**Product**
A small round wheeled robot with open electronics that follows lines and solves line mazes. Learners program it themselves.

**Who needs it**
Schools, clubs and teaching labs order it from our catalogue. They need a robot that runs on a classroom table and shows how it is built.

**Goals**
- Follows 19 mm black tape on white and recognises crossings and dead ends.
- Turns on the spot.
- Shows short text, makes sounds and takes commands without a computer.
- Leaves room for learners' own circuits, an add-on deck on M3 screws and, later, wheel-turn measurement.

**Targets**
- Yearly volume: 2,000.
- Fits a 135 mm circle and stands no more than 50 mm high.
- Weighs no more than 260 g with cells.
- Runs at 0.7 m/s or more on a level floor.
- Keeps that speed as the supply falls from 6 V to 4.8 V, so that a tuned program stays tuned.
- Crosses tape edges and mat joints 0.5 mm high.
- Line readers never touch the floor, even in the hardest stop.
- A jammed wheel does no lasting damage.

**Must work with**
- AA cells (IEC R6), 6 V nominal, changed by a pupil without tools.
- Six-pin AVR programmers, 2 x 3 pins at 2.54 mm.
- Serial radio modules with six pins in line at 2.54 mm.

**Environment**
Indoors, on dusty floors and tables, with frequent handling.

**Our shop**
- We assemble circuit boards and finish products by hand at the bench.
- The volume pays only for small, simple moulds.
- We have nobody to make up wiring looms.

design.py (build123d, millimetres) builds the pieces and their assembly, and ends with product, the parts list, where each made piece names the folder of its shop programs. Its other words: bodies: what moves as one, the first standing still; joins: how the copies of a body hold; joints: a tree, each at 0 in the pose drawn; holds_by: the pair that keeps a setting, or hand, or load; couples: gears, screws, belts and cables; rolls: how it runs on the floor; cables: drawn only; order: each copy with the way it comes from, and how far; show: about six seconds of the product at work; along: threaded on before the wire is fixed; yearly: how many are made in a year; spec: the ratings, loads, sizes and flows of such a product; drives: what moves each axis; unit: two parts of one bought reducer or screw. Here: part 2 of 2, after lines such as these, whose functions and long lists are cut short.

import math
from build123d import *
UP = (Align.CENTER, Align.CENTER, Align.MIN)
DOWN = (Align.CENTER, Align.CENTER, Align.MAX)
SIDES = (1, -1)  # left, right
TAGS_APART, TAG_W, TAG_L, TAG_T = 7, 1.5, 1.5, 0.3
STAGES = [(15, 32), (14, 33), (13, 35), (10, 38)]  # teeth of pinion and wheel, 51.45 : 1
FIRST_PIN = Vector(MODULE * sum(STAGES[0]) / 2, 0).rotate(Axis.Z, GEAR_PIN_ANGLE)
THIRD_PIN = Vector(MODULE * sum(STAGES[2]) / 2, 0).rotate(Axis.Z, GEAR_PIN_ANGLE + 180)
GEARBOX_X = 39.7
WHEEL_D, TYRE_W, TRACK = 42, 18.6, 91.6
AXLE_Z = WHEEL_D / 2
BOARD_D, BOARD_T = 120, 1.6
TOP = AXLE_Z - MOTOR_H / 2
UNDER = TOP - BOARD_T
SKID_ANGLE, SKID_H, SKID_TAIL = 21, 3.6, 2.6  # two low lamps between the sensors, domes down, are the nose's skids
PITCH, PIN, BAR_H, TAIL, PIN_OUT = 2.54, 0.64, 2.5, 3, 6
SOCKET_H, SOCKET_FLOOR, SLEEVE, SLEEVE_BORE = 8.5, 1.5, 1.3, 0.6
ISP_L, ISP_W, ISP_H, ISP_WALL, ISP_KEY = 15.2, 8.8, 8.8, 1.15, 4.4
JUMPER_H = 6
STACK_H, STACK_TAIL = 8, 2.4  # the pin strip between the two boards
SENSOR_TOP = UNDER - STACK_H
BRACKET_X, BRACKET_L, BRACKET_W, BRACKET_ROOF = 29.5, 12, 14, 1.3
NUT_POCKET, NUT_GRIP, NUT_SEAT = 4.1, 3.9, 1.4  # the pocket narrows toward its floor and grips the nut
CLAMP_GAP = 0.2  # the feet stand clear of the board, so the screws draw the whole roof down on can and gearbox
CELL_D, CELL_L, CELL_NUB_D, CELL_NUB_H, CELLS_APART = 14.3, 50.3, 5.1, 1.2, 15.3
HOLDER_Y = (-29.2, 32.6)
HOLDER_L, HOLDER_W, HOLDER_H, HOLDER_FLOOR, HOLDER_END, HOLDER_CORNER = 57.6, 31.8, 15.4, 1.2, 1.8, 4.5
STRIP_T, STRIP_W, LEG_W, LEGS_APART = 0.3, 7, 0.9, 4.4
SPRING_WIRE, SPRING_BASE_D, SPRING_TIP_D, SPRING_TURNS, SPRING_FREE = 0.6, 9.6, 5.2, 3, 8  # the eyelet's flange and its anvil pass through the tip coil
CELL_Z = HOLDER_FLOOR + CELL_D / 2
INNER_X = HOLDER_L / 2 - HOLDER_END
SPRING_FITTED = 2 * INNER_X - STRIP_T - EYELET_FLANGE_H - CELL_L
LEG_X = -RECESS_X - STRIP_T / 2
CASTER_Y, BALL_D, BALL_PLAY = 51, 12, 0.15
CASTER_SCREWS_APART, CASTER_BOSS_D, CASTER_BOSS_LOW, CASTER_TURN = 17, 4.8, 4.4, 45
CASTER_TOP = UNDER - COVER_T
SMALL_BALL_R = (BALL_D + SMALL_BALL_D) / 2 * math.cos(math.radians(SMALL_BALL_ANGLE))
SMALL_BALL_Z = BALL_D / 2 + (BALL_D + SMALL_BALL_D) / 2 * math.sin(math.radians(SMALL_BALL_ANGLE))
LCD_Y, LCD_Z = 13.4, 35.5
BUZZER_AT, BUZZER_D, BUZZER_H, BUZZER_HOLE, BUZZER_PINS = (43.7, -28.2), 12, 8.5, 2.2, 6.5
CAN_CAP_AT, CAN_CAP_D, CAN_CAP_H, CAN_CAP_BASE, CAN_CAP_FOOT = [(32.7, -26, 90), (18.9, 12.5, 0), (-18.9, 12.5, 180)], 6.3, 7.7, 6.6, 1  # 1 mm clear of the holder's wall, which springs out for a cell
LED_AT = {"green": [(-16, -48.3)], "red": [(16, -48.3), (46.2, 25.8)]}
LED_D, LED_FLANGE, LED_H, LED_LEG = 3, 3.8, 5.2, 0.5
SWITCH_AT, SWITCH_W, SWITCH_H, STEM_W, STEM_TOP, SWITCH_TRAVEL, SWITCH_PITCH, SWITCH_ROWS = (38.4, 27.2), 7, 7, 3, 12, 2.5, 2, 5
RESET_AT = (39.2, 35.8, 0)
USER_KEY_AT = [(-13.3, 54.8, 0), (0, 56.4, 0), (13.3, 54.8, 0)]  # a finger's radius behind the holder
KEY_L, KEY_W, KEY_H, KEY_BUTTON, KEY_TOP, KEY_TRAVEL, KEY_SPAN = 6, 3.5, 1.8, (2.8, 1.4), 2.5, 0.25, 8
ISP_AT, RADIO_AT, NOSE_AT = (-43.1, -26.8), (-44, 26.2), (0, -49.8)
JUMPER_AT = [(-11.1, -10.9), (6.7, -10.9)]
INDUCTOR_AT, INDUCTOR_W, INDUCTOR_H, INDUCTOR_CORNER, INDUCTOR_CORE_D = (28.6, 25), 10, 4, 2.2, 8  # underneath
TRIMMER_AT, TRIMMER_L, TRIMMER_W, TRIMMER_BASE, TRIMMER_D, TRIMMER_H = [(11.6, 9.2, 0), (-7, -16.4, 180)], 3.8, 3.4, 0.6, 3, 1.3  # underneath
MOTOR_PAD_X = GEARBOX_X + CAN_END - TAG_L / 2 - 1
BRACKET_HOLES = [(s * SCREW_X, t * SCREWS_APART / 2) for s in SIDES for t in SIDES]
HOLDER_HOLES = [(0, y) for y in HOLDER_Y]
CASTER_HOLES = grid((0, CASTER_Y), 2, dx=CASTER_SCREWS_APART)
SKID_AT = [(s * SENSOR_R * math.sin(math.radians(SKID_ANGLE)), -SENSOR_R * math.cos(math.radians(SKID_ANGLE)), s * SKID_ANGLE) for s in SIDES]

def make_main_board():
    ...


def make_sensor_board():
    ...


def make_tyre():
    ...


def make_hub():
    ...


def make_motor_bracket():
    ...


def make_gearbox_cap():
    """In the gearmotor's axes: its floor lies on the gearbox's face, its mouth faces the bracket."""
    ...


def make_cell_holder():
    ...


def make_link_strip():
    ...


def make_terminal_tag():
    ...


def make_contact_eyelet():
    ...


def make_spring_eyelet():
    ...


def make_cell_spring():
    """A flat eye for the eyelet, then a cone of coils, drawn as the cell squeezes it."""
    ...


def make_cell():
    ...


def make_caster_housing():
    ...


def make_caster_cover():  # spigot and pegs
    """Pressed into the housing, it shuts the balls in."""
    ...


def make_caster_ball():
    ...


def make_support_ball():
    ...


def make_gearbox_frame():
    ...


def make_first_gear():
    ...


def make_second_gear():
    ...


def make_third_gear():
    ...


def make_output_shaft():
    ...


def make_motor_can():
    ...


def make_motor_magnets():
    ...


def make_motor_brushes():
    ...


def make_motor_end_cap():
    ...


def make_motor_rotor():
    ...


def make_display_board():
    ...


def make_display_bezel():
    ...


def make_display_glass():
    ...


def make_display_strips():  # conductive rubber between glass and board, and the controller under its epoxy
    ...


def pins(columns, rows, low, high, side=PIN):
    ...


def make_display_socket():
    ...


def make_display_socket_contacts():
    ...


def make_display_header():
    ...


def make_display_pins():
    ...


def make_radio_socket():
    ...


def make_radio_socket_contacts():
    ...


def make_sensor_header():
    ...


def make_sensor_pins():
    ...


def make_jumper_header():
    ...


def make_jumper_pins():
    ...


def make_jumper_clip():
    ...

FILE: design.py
def make_jumper_cap():
    with BuildPart() as cap:
        Box(2 * PITCH, PITCH, JUMPER_H, align=UP)
        with GridLocations(PITCH, 0, 2, 1):
            Box(PIN + 0.2, PIN + 0.2, JUMPER_H, align=UP, mode=Mode.SUBTRACT)
        with Locations((0, 0, 1)):
            Box(PITCH + SLEEVE, SLEEVE, JUMPER_H, align=UP, mode=Mode.SUBTRACT)
    return cap.part


def make_isp_shroud():  # AVR ISP, 2 x 3
    with BuildPart() as shroud:
        Box(ISP_L, ISP_W, ISP_H, align=UP)
        with Locations((0, 0, BAR_H)):
            Box(ISP_L - 2 * ISP_WALL, ISP_W - 2 * ISP_WALL, ISP_H, align=UP, mode=Mode.SUBTRACT)
            with Locations((0, ISP_W / 2)):
                Box(ISP_KEY, 3 * ISP_WALL, ISP_H, align=UP, mode=Mode.SUBTRACT)  # the plug's key
        with GridLocations(ISP_L, 0, 2, 1):
            Box(3 * ISP_WALL, 3.4, ISP_H - 2.5, align=UP, mode=Mode.SUBTRACT)  # latch windows
        with GridLocations(PITCH, PITCH, 3, 2):
            Box(PIN, PIN, ISP_H, align=UP, mode=Mode.SUBTRACT)
    return shroud.part


def make_isp_pins():
    return pins(3, 2, -TAIL, BAR_H + PIN_OUT)


# ---------------------------------------------------------------- buzzer, capacitors, inductor, lamps, switches


def make_buzzer():
    with BuildPart() as buzzer:
        Cylinder(BUZZER_D / 2, BUZZER_H, align=UP)
        fillet(buzzer.edges().sort_by(Axis.Z)[-1], 0.3)
        with Locations((0, 0, 2)):
            Torus(BUZZER_D / 2, 0.15, mode=Mode.SUBTRACT)  # the seam of its base
        with Locations((0, 0, BUZZER_H)):
            Hole(BUZZER_HOLE / 2, 3)
        with GridLocations(BUZZER_PINS, 0, 2, 1):
            Cylinder(0.3, TAIL, align=DOWN)
    return buzzer.part


def make_capacitor_can():
    with BuildPart() as can:
        with Locations((0, 0, CAN_CAP_FOOT)):
            Cylinder(CAN_CAP_D / 2, CAN_CAP_H - CAN_CAP_FOOT, align=UP)
        fillet(can.edges().filter_by(GeomType.CIRCLE), 0.35)
        with Locations((0, 0, CAN_CAP_FOOT + 1.2)):
            Torus(CAN_CAP_D / 2 + 0.2, 0.45, mode=Mode.SUBTRACT)  # the crimp round its seal
        with PolarLocations(1, 2):
            Box(0.5, 0.6, CAN_CAP_FOOT, align=UP)  # leads
            Box(CAN_CAP_BASE / 2 - 0.4, 0.6, 0.2, align=(Align.MIN, Align.CENTER, Align.MIN))
    return can.part


def make_capacitor_base():
    can = make_capacitor_can()
    with BuildPart() as base:
        with BuildSketch() as outline:
            Rectangle(CAN_CAP_BASE, CAN_CAP_BASE)
            chamfer(outline.vertices().group_by(Axis.X)[0], 1.1)  # the plus side
        extrude(amount=2 * CAN_CAP_FOOT)
        with Locations((0, 0, CAN_CAP_FOOT)):
            Cylinder(CAN_CAP_BASE / 2 + 0.1, CAN_CAP_H, align=UP, mode=Mode.SUBTRACT)
        add(can, mode=Mode.SUBTRACT)
    return base.part


def make_inductor():
    with BuildPart() as inductor:
        with BuildSketch() as shield:
            Rectangle(INDUCTOR_W, INDUCTOR_W)
            chamfer(shield.vertices(), INDUCTOR_CORNER)
            fillet(shield.vertices(), 1)
        extrude(amount=INDUCTOR_H - 0.2)
        with Locations((0, 0, INDUCTOR_H)):
            Cylinder(INDUCTOR_CORE_D / 2 + 0.2, 0.6, align=DOWN, mode=Mode.SUBTRACT)  # the glued gap round the core
        Cylinder(INDUCTOR_CORE_D / 2, INDUCTOR_H, align=UP)
        Box(INDUCTOR_W + 0.6, 3, 1.2, align=UP)  # terminals
    return inductor.part


def make_trimmer_base():
    with BuildPart() as base:
        with BuildSketch() as outline:
            Rectangle(TRIMMER_L, TRIMMER_W)
            chamfer(outline.vertices().group_by(Axis.X)[-1], 0.6)
        extrude(amount=TRIMMER_BASE)
        with Locations((0, 0, TRIMMER_BASE)):
            Hole(0.52, TRIMMER_BASE - 0.1)
    return base.part


def make_trimmer_rotor():
    with BuildPart() as rotor:
        with Locations((0, 0, TRIMMER_BASE)):
            Cylinder(0.5, TRIMMER_BASE - 0.1, align=DOWN)  # its rivet
            Cone(TRIMMER_D / 2 - 0.4, TRIMMER_D / 2, TRIMMER_H - TRIMMER_BASE, align=UP)
        with Locations((0, 0, TRIMMER_H)):
            with PolarLocations(0, 2, 45, 180):
                Box(TRIMMER_D - 0.9, 0.5, 0.4, align=DOWN, mode=Mode.SUBTRACT)  # cross slot
    return rotor.part


def lamp_3mm(high, tail):
    with BuildPart() as lamp:
        Cylinder(LED_D / 2, high, align=UP)
        fillet(lamp.edges().sort_by(Axis.Z)[-1], LED_D / 2 - 0.05)
        Cylinder(LED_FLANGE / 2, 1, align=UP)
        with GridLocations(0, PITCH, 1, 2):
            Box(LED_LEG, LED_LEG, tail, align=DOWN)
    return lamp.part


def make_lamp():
    return lamp_3mm(LED_H, TAIL)


def make_skid_lamp():
    return lamp_3mm(SKID_H, SKID_TAIL)


def make_power_switch():
    with BuildPart() as body:
        Box(SWITCH_W, SWITCH_W, SWITCH_H, align=UP)
        chamfer(body.edges().group_by(Axis.Z)[-1], 0.3)
        with Locations((0, 0, SWITCH_H)):
            Box(STEM_W + 0.6, STEM_W + 0.6, 2, mode=Mode.SUBTRACT)
        with Locations((0, 0, SWITCH_H - 0.7)):  # room for the stem's foot
            Box(STEM_W + 1.6, STEM_W + 1.6, SWITCH_TRAVEL + 1, align=DOWN, mode=Mode.SUBTRACT)
        with GridLocations(SWITCH_PITCH, SWITCH_ROWS, 3, 2):
            Box(0.6, 0.3, TAIL, align=DOWN)
    return body.part


def make_power_stem():
    with BuildPart() as stem:
        with Locations((0, 0, SWITCH_H - 1.7)):
            Box(STEM_W + 1.5, STEM_W + 1.5, 1, align=UP)  # foot
            Box(STEM_W + 0.5, STEM_W + 0.5, 1.7 + SWITCH_TRAVEL, align=UP)
            Box(STEM_W - 0.6, STEM_W, STEM_TOP - SWITCH_H + 1.7, align=UP)  # takes a cap
        chamfer(stem.edges().group_by(Axis.Z)[-1], 0.3)
    return stem.part


def make_key_body():
    with BuildPart() as body:
        Box(KEY_L, KEY_W, KEY_H, align=UP)
        Box(KEY_SPAN, 0.7, 0.2, align=UP)  # leads
        with Locations((0, 0, KEY_H)):
            Box(KEY_BUTTON[0] + 0.1, KEY_BUTTON[1] + 0.1, 1, mode=Mode.SUBTRACT)
        with Locations((0, 0, KEY_H - 0.3)):
            Box(KEY_BUTTON[0] + 1.1, KEY_BUTTON[1] + 1.1, KEY_TRAVEL + 0.4, align=DOWN, mode=Mode.SUBTRACT)
    return body.part


def make_key_button():
    with BuildPart() as button:
        with Locations((0, 0, KEY_H - 0.7)):
            Box(KEY_BUTTON[0] + 1, KEY_BUTTON[1] + 1, 0.4, align=UP)
            Box(*KEY_BUTTON, KEY_TOP - KEY_H + 0.7, align=UP)
        fillet(button.edges().group_by(Axis.Z)[-1], 0.25)
    return button.part


# ---------------------------------------------------------------- screws and nuts


def pan_screw(d, length, head_d, head_h, point):
    with BuildPart() as screw:
        Cylinder(head_d / 2, head_h, align=UP)
        fillet(screw.edges().sort_by(Axis.Z)[-1], 0.55 * head_h)
        Cylinder(d / 2, length - point, align=DOWN)
        with Locations((0, 0, point - length)):
            Cone(max(d / 2 - point, 0.2), d / 2, point, align=DOWN)
        for turn in (0, 90):  # cross recess
            with BuildSketch(Plane.XZ.rotated((0, 0, turn))):
                Polygon((-0.3 * head_d, head_h), (-0.1 * head_d, 0.3 * head_h), (0.1 * head_d, 0.3 * head_h), (0.3 * head_d, head_h), align=None)
            extrude(amount=d / 8, both=True, mode=Mode.SUBTRACT)
    return screw.part


def hex_nut(d, across, high):
    with BuildPart() as nut:
        Cylinder(across / math.sqrt(3) + 0.01, high, align=UP)
        chamfer(nut.edges().filter_by(GeomType.CIRCLE), 0.07 * across)
        with BuildSketch():
            RegularPolygon(across / 2, 6, major_radius=False)
        extrude(amount=high, mode=Mode.INTERSECT)
        Hole(d / 2)
    return nut.part


def make_bracket_screw():
    return pan_screw(2, 5, 4, 1.6, 0.25)


def make_holder_screw():
    return pan_screw(3, 8, 5.6, 2.4, 0.35)


def make_caster_screw():
    return pan_screw(2.2, 9.5, 4.2, 1.8, 1.7)


def make_bracket_nut():
    return hex_nut(2, 4, 1.6)


def make_holder_nut():
    return hex_nut(3, 5.5, 2.4)


# ---------------------------------------------------------------- places


def on_top(x, y, turn=0, z=0):
    return Location((x, y, TOP + z), (0, 0, turn))


def along_x(x, y, z, way):
    """A piece's z axis laid along +x or -x, its y axis upright."""
    return Location(Plane((x, y, z), x_dir=(0, way, 0), z_dir=(way, 0, 0)))


MOTORS = [along_x(s * GEARBOX_X, 0, AXLE_Z, s) for s in SIDES]
WHEELS = [along_x(s * TRACK / 2, 0, AXLE_Z, s) for s in SIDES]
CASTER = Location((0, CASTER_Y, 0), (0, 0, CASTER_TURN))
DISPLAY = Pos(0, LCD_Y, LCD_Z)
KEYS = [on_top(*at) for at in [RESET_AT, *USER_KEY_AT]]
TRIMMERS = [Location((x, y, UNDER), (180, 0, turn)) for x, y, turn in TRIMMER_AT]
# Each cell: its y, and the way its plus pole points. The link strip lies inside the +x wall, the tags outside the -x wall.
CELLS = [(y - s * CELLS_APART / 2, s) for y in HOLDER_Y for s in SIDES]
CELL_AXIS = TOP + CELL_Z
SEAT_X = {1: INNER_X - STRIP_T, -1: -INNER_X}

if __name__ == "__main__":
    frame, can, magnets, end_cap, brushes = make_gearbox_frame(), make_motor_can(), make_motor_magnets(), make_motor_end_cap(), make_motor_brushes()
    rotor, first_gear, second_gear, third_gear, shaft = make_motor_rotor(), make_first_gear(), make_second_gear(), make_third_gear(), make_output_shaft()
    hub, tyre, bracket, bracket_screw, bracket_nut = make_hub(), make_tyre(), make_motor_bracket(), make_bracket_screw(), make_bracket_nut()
    gearbox_cap = make_gearbox_cap()
    holder, link, tag, spring, cell = make_cell_holder(), make_link_strip(), make_terminal_tag(), make_cell_spring(), make_cell()
    contact_eyelet, spring_eyelet, holder_screw, holder_nut = make_contact_eyelet(), make_spring_eyelet(), make_holder_screw(), make_holder_nut()
    support_ball, caster_screw, skid_lamp, trimmer, trimmer_rotor = make_support_ball(), make_caster_screw(), make_skid_lamp(), make_trimmer_base(), make_trimmer_rotor()
    lamp, capacitor, capacitor_base, key, button = make_lamp(), make_capacitor_can(), make_capacitor_base(), make_key_body(), make_key_button()
    jumper_header, jumper_pins, jumper_cap, jumper_clip = make_jumper_header(), make_jumper_pins(), make_jumper_cap(), make_jumper_clip()
    assembly = Compound(children=[
        Pos(0, 0, UNDER) * make_main_board(),  # Main board-1
        *[at * frame for at in MOTORS],  # Gearbox frame
        *[at * can for at in MOTORS],  # Motor can
        *[at * magnets for at in MOTORS],  # Motor magnets
        *[at * end_cap for at in MOTORS],  # Motor end cap
        *[at * brushes for at in MOTORS],  # Motor brushes
        *[at * rotor for at in MOTORS],  # Motor rotor
        *[at * Pos(FIRST_PIN) * first_gear for at in MOTORS],  # First gear
        *[at * second_gear for at in MOTORS],  # Second gear
        *[at * Pos(THIRD_PIN) * third_gear for at in MOTORS],  # Third gear
        *[at * shaft for at in MOTORS],  # Output shaft
        *[at * hub for at in WHEELS],  # Hub
        *[at * tyre for at in WHEELS],  # Tyre
        *[on_top(s * BRACKET_X, 0, 90 - 90 * s, CLAMP_GAP) * bracket for s in SIDES],  # Motor bracket
        *[at * gearbox_cap for at in MOTORS],  # Gearbox cap
        *[on_top(x, y, 0, CLAMP_GAP + NUT_SEAT) * bracket_nut for x, y in BRACKET_HOLES],  # Bracket nut
        *[Location((x, y, UNDER), (180, 0, 0)) * bracket_screw for x, y in BRACKET_HOLES],  # Bracket screw
        *[on_top(0, y) * holder for y in HOLDER_Y],  # Cell holder
        *[along_x(SEAT_X[1], y, CELL_AXIS, 1) * link for y in HOLDER_Y],  # Link strip
        *[along_x(LEG_X - s * STRIP_T / 2, y, CELL_AXIS, s) * tag for y, s in CELLS],  # Terminal tag
        *[along_x(SEAT_X[s], y, CELL_AXIS, -s) * contact_eyelet for y, s in CELLS],  # Contact eyelet
        *[along_x(SEAT_X[-s] + s * SPRING_WIRE, y, CELL_AXIS, s) * spring_eyelet for y, s in CELLS],  # Spring eyelet
        *[along_x(SEAT_X[-s], y, CELL_AXIS, s) * spring for y, s in CELLS],  # Cell spring
        *[along_x(SEAT_X[-s] + s * SPRING_FITTED, y, CELL_AXIS, s) * cell for y, s in CELLS],  # Cell
        *[on_top(x, y, 0, HOLDER_FLOOR) * holder_screw for x, y in HOLDER_HOLES],  # Holder screw
        *[Location((x, y, UNDER), (180, 0, 30)) * holder_nut for x, y in HOLDER_HOLES],  # Holder nut
        CASTER * make_caster_housing(),  # Caster housing-1
        CASTER * Pos(0, 0, CASTER_TOP) * make_caster_cover(),  # Caster cover-1
        Pos(0, CASTER_Y, BALL_D / 2) * make_caster_ball(),  # Caster ball-1
        *[CASTER * Pos(0, 0, SMALL_BALL_Z) * at * support_ball for at in PolarLocations(SMALL_BALL_R, 4)],  # Support ball
        *[on_top(x, y) * caster_screw for x, y in CASTER_HOLES],  # Caster screw
        DISPLAY * make_display_board(),  # Display board-1
        DISPLAY * make_display_bezel(),  # Display bezel-1
        DISPLAY * make_display_glass(),  # Display glass-1
        DISPLAY * make_display_strips(),  # Display strips-1
        DISPLAY * make_display_header(),  # Display header-1
        DISPLAY * make_display_pins(),  # Display pins-1
        on_top(0, LCD_Y) * make_display_socket(),  # Display socket-1
        on_top(0, LCD_Y) * make_display_socket_contacts(),  # Display socket contacts-1
        on_top(*RADIO_AT) * make_radio_socket(),  # Radio socket-1
        on_top(*RADIO_AT) * make_radio_socket_contacts(),  # Radio socket contacts-1
        on_top(*ISP_AT) * make_isp_shroud(),  # ISP shroud-1
        on_top(*ISP_AT) * make_isp_pins(),  # ISP pins-1
        *[on_top(*at) * jumper_header for at in JUMPER_AT],  # Jumper header
        *[on_top(*at) * jumper_pins for at in JUMPER_AT],  # Jumper pins
        *[on_top(*at, 0, BAR_H) * jumper_cap for at in JUMPER_AT],  # Jumper cap
        *[on_top(*at, 0, BAR_H) * jumper_clip for at in JUMPER_AT],  # Jumper clip
        on_top(*BUZZER_AT) * make_buzzer(),  # Buzzer-1
        *[on_top(*at) * capacitor for at in CAN_CAP_AT],  # Capacitor
        *[on_top(*at) * capacitor_base for at in CAN_CAP_AT],  # Capacitor base
        *[on_top(*at) * lamp for at in LED_AT["green"]],  # Green lamp
        *[on_top(*at) * lamp for at in LED_AT["red"]],  # Red lamp
        on_top(*SWITCH_AT) * make_power_switch(),  # Power switch-1
        on_top(*SWITCH_AT) * make_power_stem(),  # Power stem-1
        *[at * key for at in KEYS],  # Key body
        *[at * button for at in KEYS],  # Key button
        Location((*INDUCTOR_AT, UNDER), (180, 0, 0)) * make_inductor(),  # Inductor-1
        *[at * trimmer for at in TRIMMERS],  # Trimmer base
        *[at * trimmer_rotor for at in TRIMMERS],  # Trimmer rotor
        Pos(*NOSE_AT, SENSOR_TOP) * make_sensor_header(),  # Sensor header-1
        Pos(*NOSE_AT, SENSOR_TOP) * make_sensor_pins(),  # Sensor pins-1
        Pos(0, 0, SENSOR_TOP - BOARD_T) * make_sensor_board(),  # Sensor board-1
        *[Location((x, y, SENSOR_TOP - BOARD_T), (180, 0, 90 - turn)) * skid_lamp for x, y, turn in SKID_AT],  # Skid lamp
    ])

# ---------------------------------------------------------------- product

GEARMOTOR = "micro metal gear motor N20 with 50:1 spur gearbox, 6 V 250 rpm, 49 mN m and 0.36 A stalled, run at 9 V"
LCD = "character LCD module 0802, 8 x 2, HD44780, 5 V, with long-pin header 2x7"
DISPLAY_SOCKET = "socket strip, 2 x 7 ways, 2.54 mm, 8.5 high"
RADIO_SOCKET = "socket strip, 6 ways, 2.54 mm, 8.5 high"
SENSOR_HEADER = f"board-stacking pin strip with two bars, 2 x 7 ways, 2.54 mm, {STACK_H} between the boards"
TRIMMER = "trimmer 10k, 3 mm, open frame, cross slot, surface mount"
ISP_HEADER = "box header 2x3, 2.54 mm pitch, keyed"
JUMPER_HEADER = "pin strip, 2 ways, 2.54 mm"
JUMPER = "jumper link 2.54 mm, open top"
CAPACITOR = "aluminium electrolytic capacitor 220 uF 16 V, 6.3 x 7.7, surface mount"
POWER_SWITCH = f"PCB latching push switch 7 x 7, self-locking, pins {SWITCH_PITCH} x {SWITCH_ROWS}, 30 V 0.1 A"
KEY = "tactile switch 3.5 x 6 x 2.5, surface mount, 1.6 N"
WHITE, BLACK, GREEN = "#f2f0e8 plastic", "#1c1c20 plastic", "#1f8a50 plastic"


def bought(name, material, finish, grams, **more):
    return {"bought": name, "material": material, "finish": finish, "grams": grams, **more}


def copies(name, count):
    return [f"{name}-{k + 1}" for k in range(count)]


def put(names, way=(0, 0, 1), travel=25):
    return {"put": names, "from": list(way), "travel": travel}


DRIVES = [("left", 1, 1), ("right", 2, -1)]  # name, copy, way of its shaft
TRAIN = [("rotor", "Motor rotor", Vector()), ("first gear", "First gear", FIRST_PIN), ("second gear", "Second gear", Vector()), ("third gear", "Third gear", THIRD_PIN), ("wheel", "Output shaft", Vector())]
MOTOR_CASE = ["Gearbox frame", "Motor can", "Motor magnets", "Motor end cap", "Motor brushes"]
KEY_NAMES = ["reset key", "key C", "key B", "key A"]
TRIMMER_NAMES = ["contrast trimmer", "user trimmer"]
SOLDERED = ["Display socket contacts-1", "Radio socket contacts-1", "Sensor pins-1", "ISP pins-1", "Buzzer-1", "Green lamp-1", "Power switch-1", "Inductor-1",
            *copies("Jumper pins", 2), *copies("Capacitor", 3), *copies("Red lamp", 2), *copies("Key body", 4), *copies("Trimmer base", 2), *copies("Terminal tag", 4)]


def holder_steps(n):
    a, b = 2 * n - 1, 2 * n
    return [{"group": f"holder {n}", "steps": [
        {"put": [f"Cell holder-{n}"]},
        {"put": [f"Link strip-{n}"], "path": [[-1.5, 0, 0], [0, 0, 20]]},
        put([f"Terminal tag-{a}", f"Terminal tag-{b}"], (-1, 0, 0), 10),
        put([f"Cell spring-{a}"]), put([f"Cell spring-{b}"]),
        # The eyelets go in from inside on an anvil pin, through the springs, and are rolled from outside
        {"put": [f"Contact eyelet-{a}", f"Spring eyelet-{b}"], "path": [[-8, 0, 0], [0, 0, 20]]},
        {"put": [f"Contact eyelet-{b}", f"Spring eyelet-{a}"], "path": [[8, 0, 0], [0, 0, 20]]}]},
        put([f"@holder {n}"]), put([f"Holder screw-{n}"]), put([f"Holder nut-{n}"], (0, 0, -1), 10)]


def drive_steps(side, n, way):
    return [{"group": f"{side} wheel", "steps": [{"put": [f"Hub-{n}"]}, put([f"Tyre-{n}"], (way, 0, 0))]},
            {"group": f"{side} drive", "steps": [{"put": [f"Motor bracket-{n}"]}, put([f"Bracket nut-{2 * n - 1}", f"Bracket nut-{2 * n}"]),
                                                 put([f"{name}-{n}" for name in MOTOR_CASE + [piece for _, piece, _ in TRAIN]], (0, 0, -1)), put([f"Gearbox cap-{n}"], (way, 0, 0)), put([f"@{side} wheel"], (way, 0, 0))]},
            put([f"@{side} drive"], travel=45),
            put([f"Bracket screw-{2 * n - 1}", f"Bracket screw-{2 * n}"], (0, 0, -1), 12)]


product = {
    "name": "Line-following robot",
    "yearly": 2000,
    "pieces": {
        "Main board": {"folder": "main_board", "material": "FR4", "finish": GREEN},
        "Sensor board": {"folder": "sensor_board", "material": "FR4", "finish": GREEN},
        "Hub": {"folder": "hub", "material": "ABS", "finish": WHITE},
        "Tyre": {"folder": "tyre", "material": "rubber NR", "finish": "black rubber"},
        "Motor bracket": {"folder": "motor_bracket", "material": "PA6", "finish": WHITE},
        "Gearbox cap": {"folder": "gearbox_cap", "material": "PA6", "finish": WHITE},
        "Cell holder": {"folder": "cell_holder", "material": "PP", "finish": BLACK},
        "Link strip": {"folder": "link_strip", "material": "brass C260", "finish": "nickel"},
        "Terminal tag": {"folder": "terminal_tag", "material": "brass C260", "finish": "nickel"},
        "Caster housing": {"folder": "caster_housing", "material": "PA6", "finish": WHITE},
        "Caster cover": {"folder": "caster_cover", "material": "PA6", "finish": "#8e1f1f plastic"},
        "Gearbox frame": bought(GEARMOTOR, "brass", "brass", 2.4),
        "Motor can": bought(GEARMOTOR, "steel", "zinc steel", 2.2),
        "Motor magnets": bought(GEARMOTOR, "ferrite", "dark grey", 1.1),
        "Motor end cap": bought(GEARMOTOR, "pa66", BLACK, 0.2),
        "Motor brushes": bought(GEARMOTOR, "phosphor bronze", "tin", 0.05),
        "Motor rotor": bought(GEARMOTOR, "steel and copper", "copper", 2.2),
        "First gear": bought(GEARMOTOR, "steel", "steel", 0.2),
        "Second gear": bought(GEARMOTOR, "steel", "steel", 0.15),
        "Third gear": bought(GEARMOTOR, "steel", "steel", 0.2),
        "Output shaft": bought(GEARMOTOR, "steel", "steel", 0.8),
        "Bracket screw": {"bought": "ISO7045 M2x5", "finish": "blackened steel"},  # with a locking patch
        "Bracket nut": {"bought": "ISO4032 M2", "finish": "blackened steel"},
        "Holder screw": {"bought": "ISO7045 M3x8", "finish": "nickel"},  # with a locking patch
        "Holder nut": {"bought": "ISO4032 M3", "finish": "nickel"},
        "Caster screw": {"bought": "TAPPING 2.2x9.5", "finish": "nickel"},
        "Caster ball": {"bought": "BALL 12", "finish": "chrome"},
        "Support ball": {"bought": "BALL 2", "finish": "chrome"},
        "Contact eyelet": bought("tubular rivet 3 x 0.3 x 3, domed flange, nickel-plated brass", "brass", "nickel", 0.1, set=True),
        "Spring eyelet": bought("tubular rivet 3 x 0.3 x 3.5, domed flange, nickel-plated brass", "brass", "nickel", 0.1, set=True),
        "Cell spring": bought(f"conical battery spring for AA, with eye, wire {SPRING_WIRE}, free length {SPRING_FREE}, 6 N fitted", "spring steel", "nickel", 0.22, flexible=True),
        "Cell": {"bought": "CELL AA", "finish": "#b4ee5a plastic", "grams": 25},
        "Display board": bought(LCD, "glass-filled epoxy board", GREEN, 3.6),
        "Display bezel": bought(LCD, "mild steel", "black paint", 2.5),
        "Display glass": bought(LCD, "glass", "#7f9f4f plastic", 4.2),
        "Display strips": bought(LCD, "conductive silicone and epoxy", BLACK, 0.5),
        "Display header": bought(LCD, "pbt", BLACK, 0.3),
        "Display pins": bought(LCD, "brass", "tin", 1),
        "Display socket": bought(DISPLAY_SOCKET, "pbt", BLACK, 0.8),
        "Display socket contacts": bought(DISPLAY_SOCKET, "phosphor bronze", "tin", 0.3),
        "Radio socket": bought(RADIO_SOCKET, "pbt", BLACK, 0.35),
        "Radio socket contacts": bought(RADIO_SOCKET, "phosphor bronze", "tin", 0.13),
        "Sensor header": bought(SENSOR_HEADER, "pbt", BLACK, 0.6),
        "Sensor pins": bought(SENSOR_HEADER, "brass", "tin", 0.65),
        "ISP shroud": bought(ISP_HEADER, "pbt", BLACK, 0.7),
        "ISP pins": bought(ISP_HEADER, "brass", "tin", 0.25),
        "Jumper header": bought(JUMPER_HEADER, "pbt", BLACK, 0.04),
        "Jumper pins": bought(JUMPER_HEADER, "brass", "tin", 0.08),
        "Jumper cap": bought(JUMPER, "pbt", "#5fd3a4 plastic", 0.07),
        "Jumper clip": bought(JUMPER, "phosphor bronze", "tin", 0.05),
        "Buzzer": bought("passive piezo buzzer 12 x 8.5, 5 V", "ppo", "#2a2830 plastic", 1.6),
        "Capacitor": bought(CAPACITOR, "aluminium", "aluminium", 0.35),
        "Capacitor base": bought(CAPACITOR, "pps", BLACK, 0.05),
        "Inductor": bought("shielded power inductor 22 uH 2.5 A, 10 x 10 x 4, surface mount", "ferrite", "dark grey", 1.3),
        "Green lamp": bought("green LED lamp 3 mm, 20 mA", "epoxy", "#2fa040 plastic", 0.1),
        "Red lamp": bought("red LED lamp 3 mm, 20 mA", "epoxy", "#a3141e plastic", 0.1),
        "Skid lamp": bought(f"blue LED lamp 3 mm, low dome {SKID_H} high, 20 mA", "epoxy", "clear", 0.07),
        "Trimmer base": bought(TRIMMER, "ceramic", WHITE, 0.03),
        "Trimmer rotor": bought(TRIMMER, "stainless steel", "nickel", 0.01),
        "Power switch": bought(POWER_SWITCH, "pa66", "#e4e4e0 plastic", 0.6),
        "Power stem": bought(POWER_SWITCH, "pom", "#3c78dc plastic", 0.1),
        "Key body": bought(KEY, "pa66 and steel", "#dcdcd8 plastic", 0.1),
        "Key button": bought(KEY, "pom", "#6e2a26 plastic", 0.01),
    },
    "bodies": {
        "chassis": ["Main board-1"],
        **{f"{side} {name}": [f"{piece}-{n}"] + ([f"Hub-{n}", f"Tyre-{n}"] if name == "wheel" else []) for side, n, _ in DRIVES for name, piece, _ in TRAIN},
        "caster ball": ["Caster ball-1"],
        "power stem": ["Power stem-1"],
        **{name: [f"Key button-{k + 1}"] for k, name in enumerate(KEY_NAMES)},
        **{name: [f"Trimmer rotor-{k + 1}"] for k, name in enumerate(TRIMMER_NAMES)},
    },
    "joins": [
        *[[name, "Main board-1", "solder"] for name in SOLDERED],
        *[[name, "Sensor board-1", "solder"] for name in ["Sensor pins-1", *copies("Skid lamp", 2)]],
        ["Display pins-1", "Display header-1", "press"],
        ["Display pins-1", "Display board-1", "solder"],
        # The next two are plugs, which spring contacts hold and a hand pulls off
        ["Display pins-1", "Display socket contacts-1", "press"],
        *[[f"Jumper clip-{n}", f"Jumper pins-{n}", "press"] for n in (1, 2)],
        ["Caster cover-1", "Caster housing-1", "press"],
        *[[f"Bracket nut-{k + 1}", f"Motor bracket-{k // 2 + 1}", "press"] for k in range(4)],
        *[[f"Gearbox cap-{n}", f"Gearbox frame-{n}", "press"] for n in (1, 2)],
        *[[f"Hub-{n}", f"Output shaft-{n}", "press"] for n in (1, 2)],
        *[[f"Tyre-{n}", f"Hub-{n}", "press"] for n in (1, 2)],  # its beads are stretched over the rim
        *[[f"{kind} eyelet-{k + 1}", f"Cell holder-{k // 2 + 1}", "stake"] for kind in ("Contact", "Spring") for k in range(4)],
        *[[f"Cell-{k + 1}", f"Cell holder-{k // 2 + 1}", "snap"] for k in range(4)],
    ],
    "joints": [
        *[{"name": f"{side} {name}", "type": "hinge", "on": "chassis", "moves": f"{side} {name}", "at": list((MOTORS[n - 1] * Pos(pin)).position), "axis": [1, 0, 0]} for side, n, _ in DRIVES for name, _, pin in TRAIN],
        {"name": "caster", "type": "ball", "on": "chassis", "moves": "caster ball", "at": [0, CASTER_Y, BALL_D / 2], "axis": [1, 0, 0]},
        {"name": "power", "type": "slide", "on": "chassis", "moves": "power stem", "at": [*SWITCH_AT, TOP + STEM_TOP], "axis": [0, 0, -1], "range": [0, SWITCH_TRAVEL], "holds_by": ["Power stem-1", "Power switch-1"]},
        *[{"name": name, "type": "slide", "on": "chassis", "moves": name, "at": list((at * Pos(0, 0, KEY_TOP)).position), "axis": [0, 0, -1], "range": [0, KEY_TRAVEL]} for name, at in zip(KEY_NAMES, KEYS)],  # domes inside return them
        *[{"name": name, "type": "hinge", "on": "chassis", "moves": name, "at": list(at.position), "axis": [0, 0, -1], "range": [-125, 125], "holds_by": [f"Trimmer rotor-{k + 1}", f"Trimmer base-{k + 1}"]}
          for k, (name, at) in enumerate(zip(TRIMMER_NAMES, TRIMMERS))],
    ],

    "couples": [{"follows": f"{side} {TRAIN[k][0]}", "drive": f"{side} {TRAIN[k + 1][0]}", "ratio": -STAGES[k][1] / STAGES[k][0], "between": [f"{TRAIN[k][1]}-{n}", f"{TRAIN[k + 1][1]}-{n}"], "unit": True}
                for side, n, _ in DRIVES for k in (3, 2, 1, 0)],
    # The peak is the gearmotor's stall torque at 6 V, which the rail gives on any cells; the tyres slip before that, at 0.02 N m.
    "drives": [{"joint": f"{side} wheel", "by": [f"Motor can-{n}", f"Motor rotor-{n}"], "rated": 0.015, "peak": 0.049, "speed": 2180, "brake": False} for side, n, _ in DRIVES],
    # The centre of mass lies 4 mm behind the axle: braking harder than 1.7 m/s2 dips the nose 1.3 degrees, onto the two skid lamps; the sensors stay 1.8 mm clear.
    "rolls": {"along": [0, -1, 0], "wheels": [["left wheel", "Tyre-1"], ["right wheel", "Tyre-2"], ["caster.turn", "Caster ball-1"]]},
    # Supply rails, all in the main board's copper
    #   VBAT  4.8 to 6 V, 1.1 A at the rated load and 1.9 A while both motors start: four AA cells in series, the resettable fuse F1 (holds 1.5 A), Q1, which the power switch turns on,
    #         and Q2 against reversed cells; off, it cuts the drives.
    #   VBST  9.25 V up to 0.6 A on 4.8 V cells, against 0.43 A at the rated load: U3 (XL6007, 2 A switch), L1 and D1 from VBAT; it feeds the motor driver U2 (TB6612FNG, 1.2 A a channel) and U4.
    #         A reversal from speed asks for more: the detector U5 then brakes the motors whenever the rail falls to 6.4 V, so it falls no further and the logic keeps its supply.
    #         Slowing motors feed the rail, which U3 can't sink: the suppressor diode D9 (SMF10A) then holds it under 12.4 V.
    #   VAUX  9.25 V for the user's pads, behind the resettable fuse F4 (holds 0.35 A).
    #   VCC   5 V, 0.15 A: U4 (SPX2920) from VBST; it feeds U1 (ATmega328P), the display, the buzzer, the lamps and the sensor board.
    # Left motor: U2 channel A (PD5, PD6), right motor: channel B (PD3, PB3), by the tinned links below; U2 is off while U1 is reset or programmed. No brakes or encoders.
    # Each motor takes 0.14 A at the rated torque, 0.5 A stalled and 1 A at the start of a reversal; its resettable fuse, F2 or F3, opens within seconds when the wheel is jammed.
    # Line sensors: PC0 to PC4 through the nose header, each timed on its capacitor, their emitters on PC5. Display and keys: ports B and D through the display socket and tracks; R21 holds the display's enable low during reset.
    "cables": [{"d": 0.6, "finish": "tin", "through": [["chassis", [s * MOTOR_PAD_X, t * TAGS_APART / 2, UNDER - 0.6], [0, 0, 1]], ["chassis", [s * MOTOR_PAD_X, t * TAGS_APART / 2, TOP + 1], [0, 0, 1]],
                                                       ["chassis", [s * (MOTOR_PAD_X + 0.6), t * TAGS_APART / 2, AXLE_Z - TAG_W / 2], [0, 0, 1]]]} for s in SIDES for t in SIDES],
    "order": [
        {"put": ["Main board-1"]},
        put(["Inductor-1"], (0, 0, -1)),
        *[put([f"Trimmer base-{n}", f"Trimmer rotor-{n}"], (0, 0, -1)) for n in (1, 2)],
        *[put([f"Capacitor-{n}", f"Capacitor base-{n}"]) for n in (1, 2, 3)],
        *[put([f"Key body-{n}", f"Key button-{n}"]) for n in (1, 2, 3, 4)],
        put(["Buzzer-1", "Green lamp-1", *copies("Red lamp", 2)]),
        put(["Power switch-1", "Power stem-1"]),
        put(["Display socket-1", "Display socket contacts-1"]),
        put(["Radio socket-1", "Radio socket contacts-1"]),
        put(["ISP shroud-1", "ISP pins-1"]),
        *[put([f"Jumper header-{n}", f"Jumper pins-{n}"]) for n in (1, 2)],
        {"group": "sensors", "steps": [{"put": ["Sensor board-1"]}, put(copies("Skid lamp", 2), (0, 0, -1)), put(["Sensor header-1", "Sensor pins-1"])]},
        put(["@sensors"], (0, 0, -1)),
        {"group": "caster", "steps": [{"put": ["Caster housing-1"]}, put(["Caster ball-1"]), put(copies("Support ball", 4)), put(["Caster cover-1"])]},
        put(["@caster"], (0, 0, -1)),
        put(copies("Caster screw", 2)),
        *holder_steps(1), *holder_steps(2),
        *[step for drive in DRIVES for step in drive_steps(*drive)],
        *[put([f"Jumper cap-{n}", f"Jumper clip-{n}"]) for n in (1, 2)],
        *[put([name]) for name in copies("Cell", 4)],  # each is rolled in from the holder's middle, one end first, and comes out the same way; the wings give 1.5 mm
        put([f"Display {name}-1" for name in ("board", "bezel", "glass", "strips", "header", "pins")]),
    ],
    "show": [
        {"move": {"power": SWITCH_TRAVEL}, "seconds": 0.4},
        {"move": {"power": 1.5}, "light": True, "seconds": 0.3},
        {"move": {"key B": KEY_TRAVEL}, "seconds": 0.2},
        {"move": {"key B": 0}, "seconds": 0.2},
        {"move": {"roll": 300}, "seconds": 2.5},
        {"move": {"roll": 180}, "seconds": 1.2},
        {"move": {"roll": 400}, "seconds": 1.6},
    ],
    "spec": {"grams": 230, "volts": 6},
}
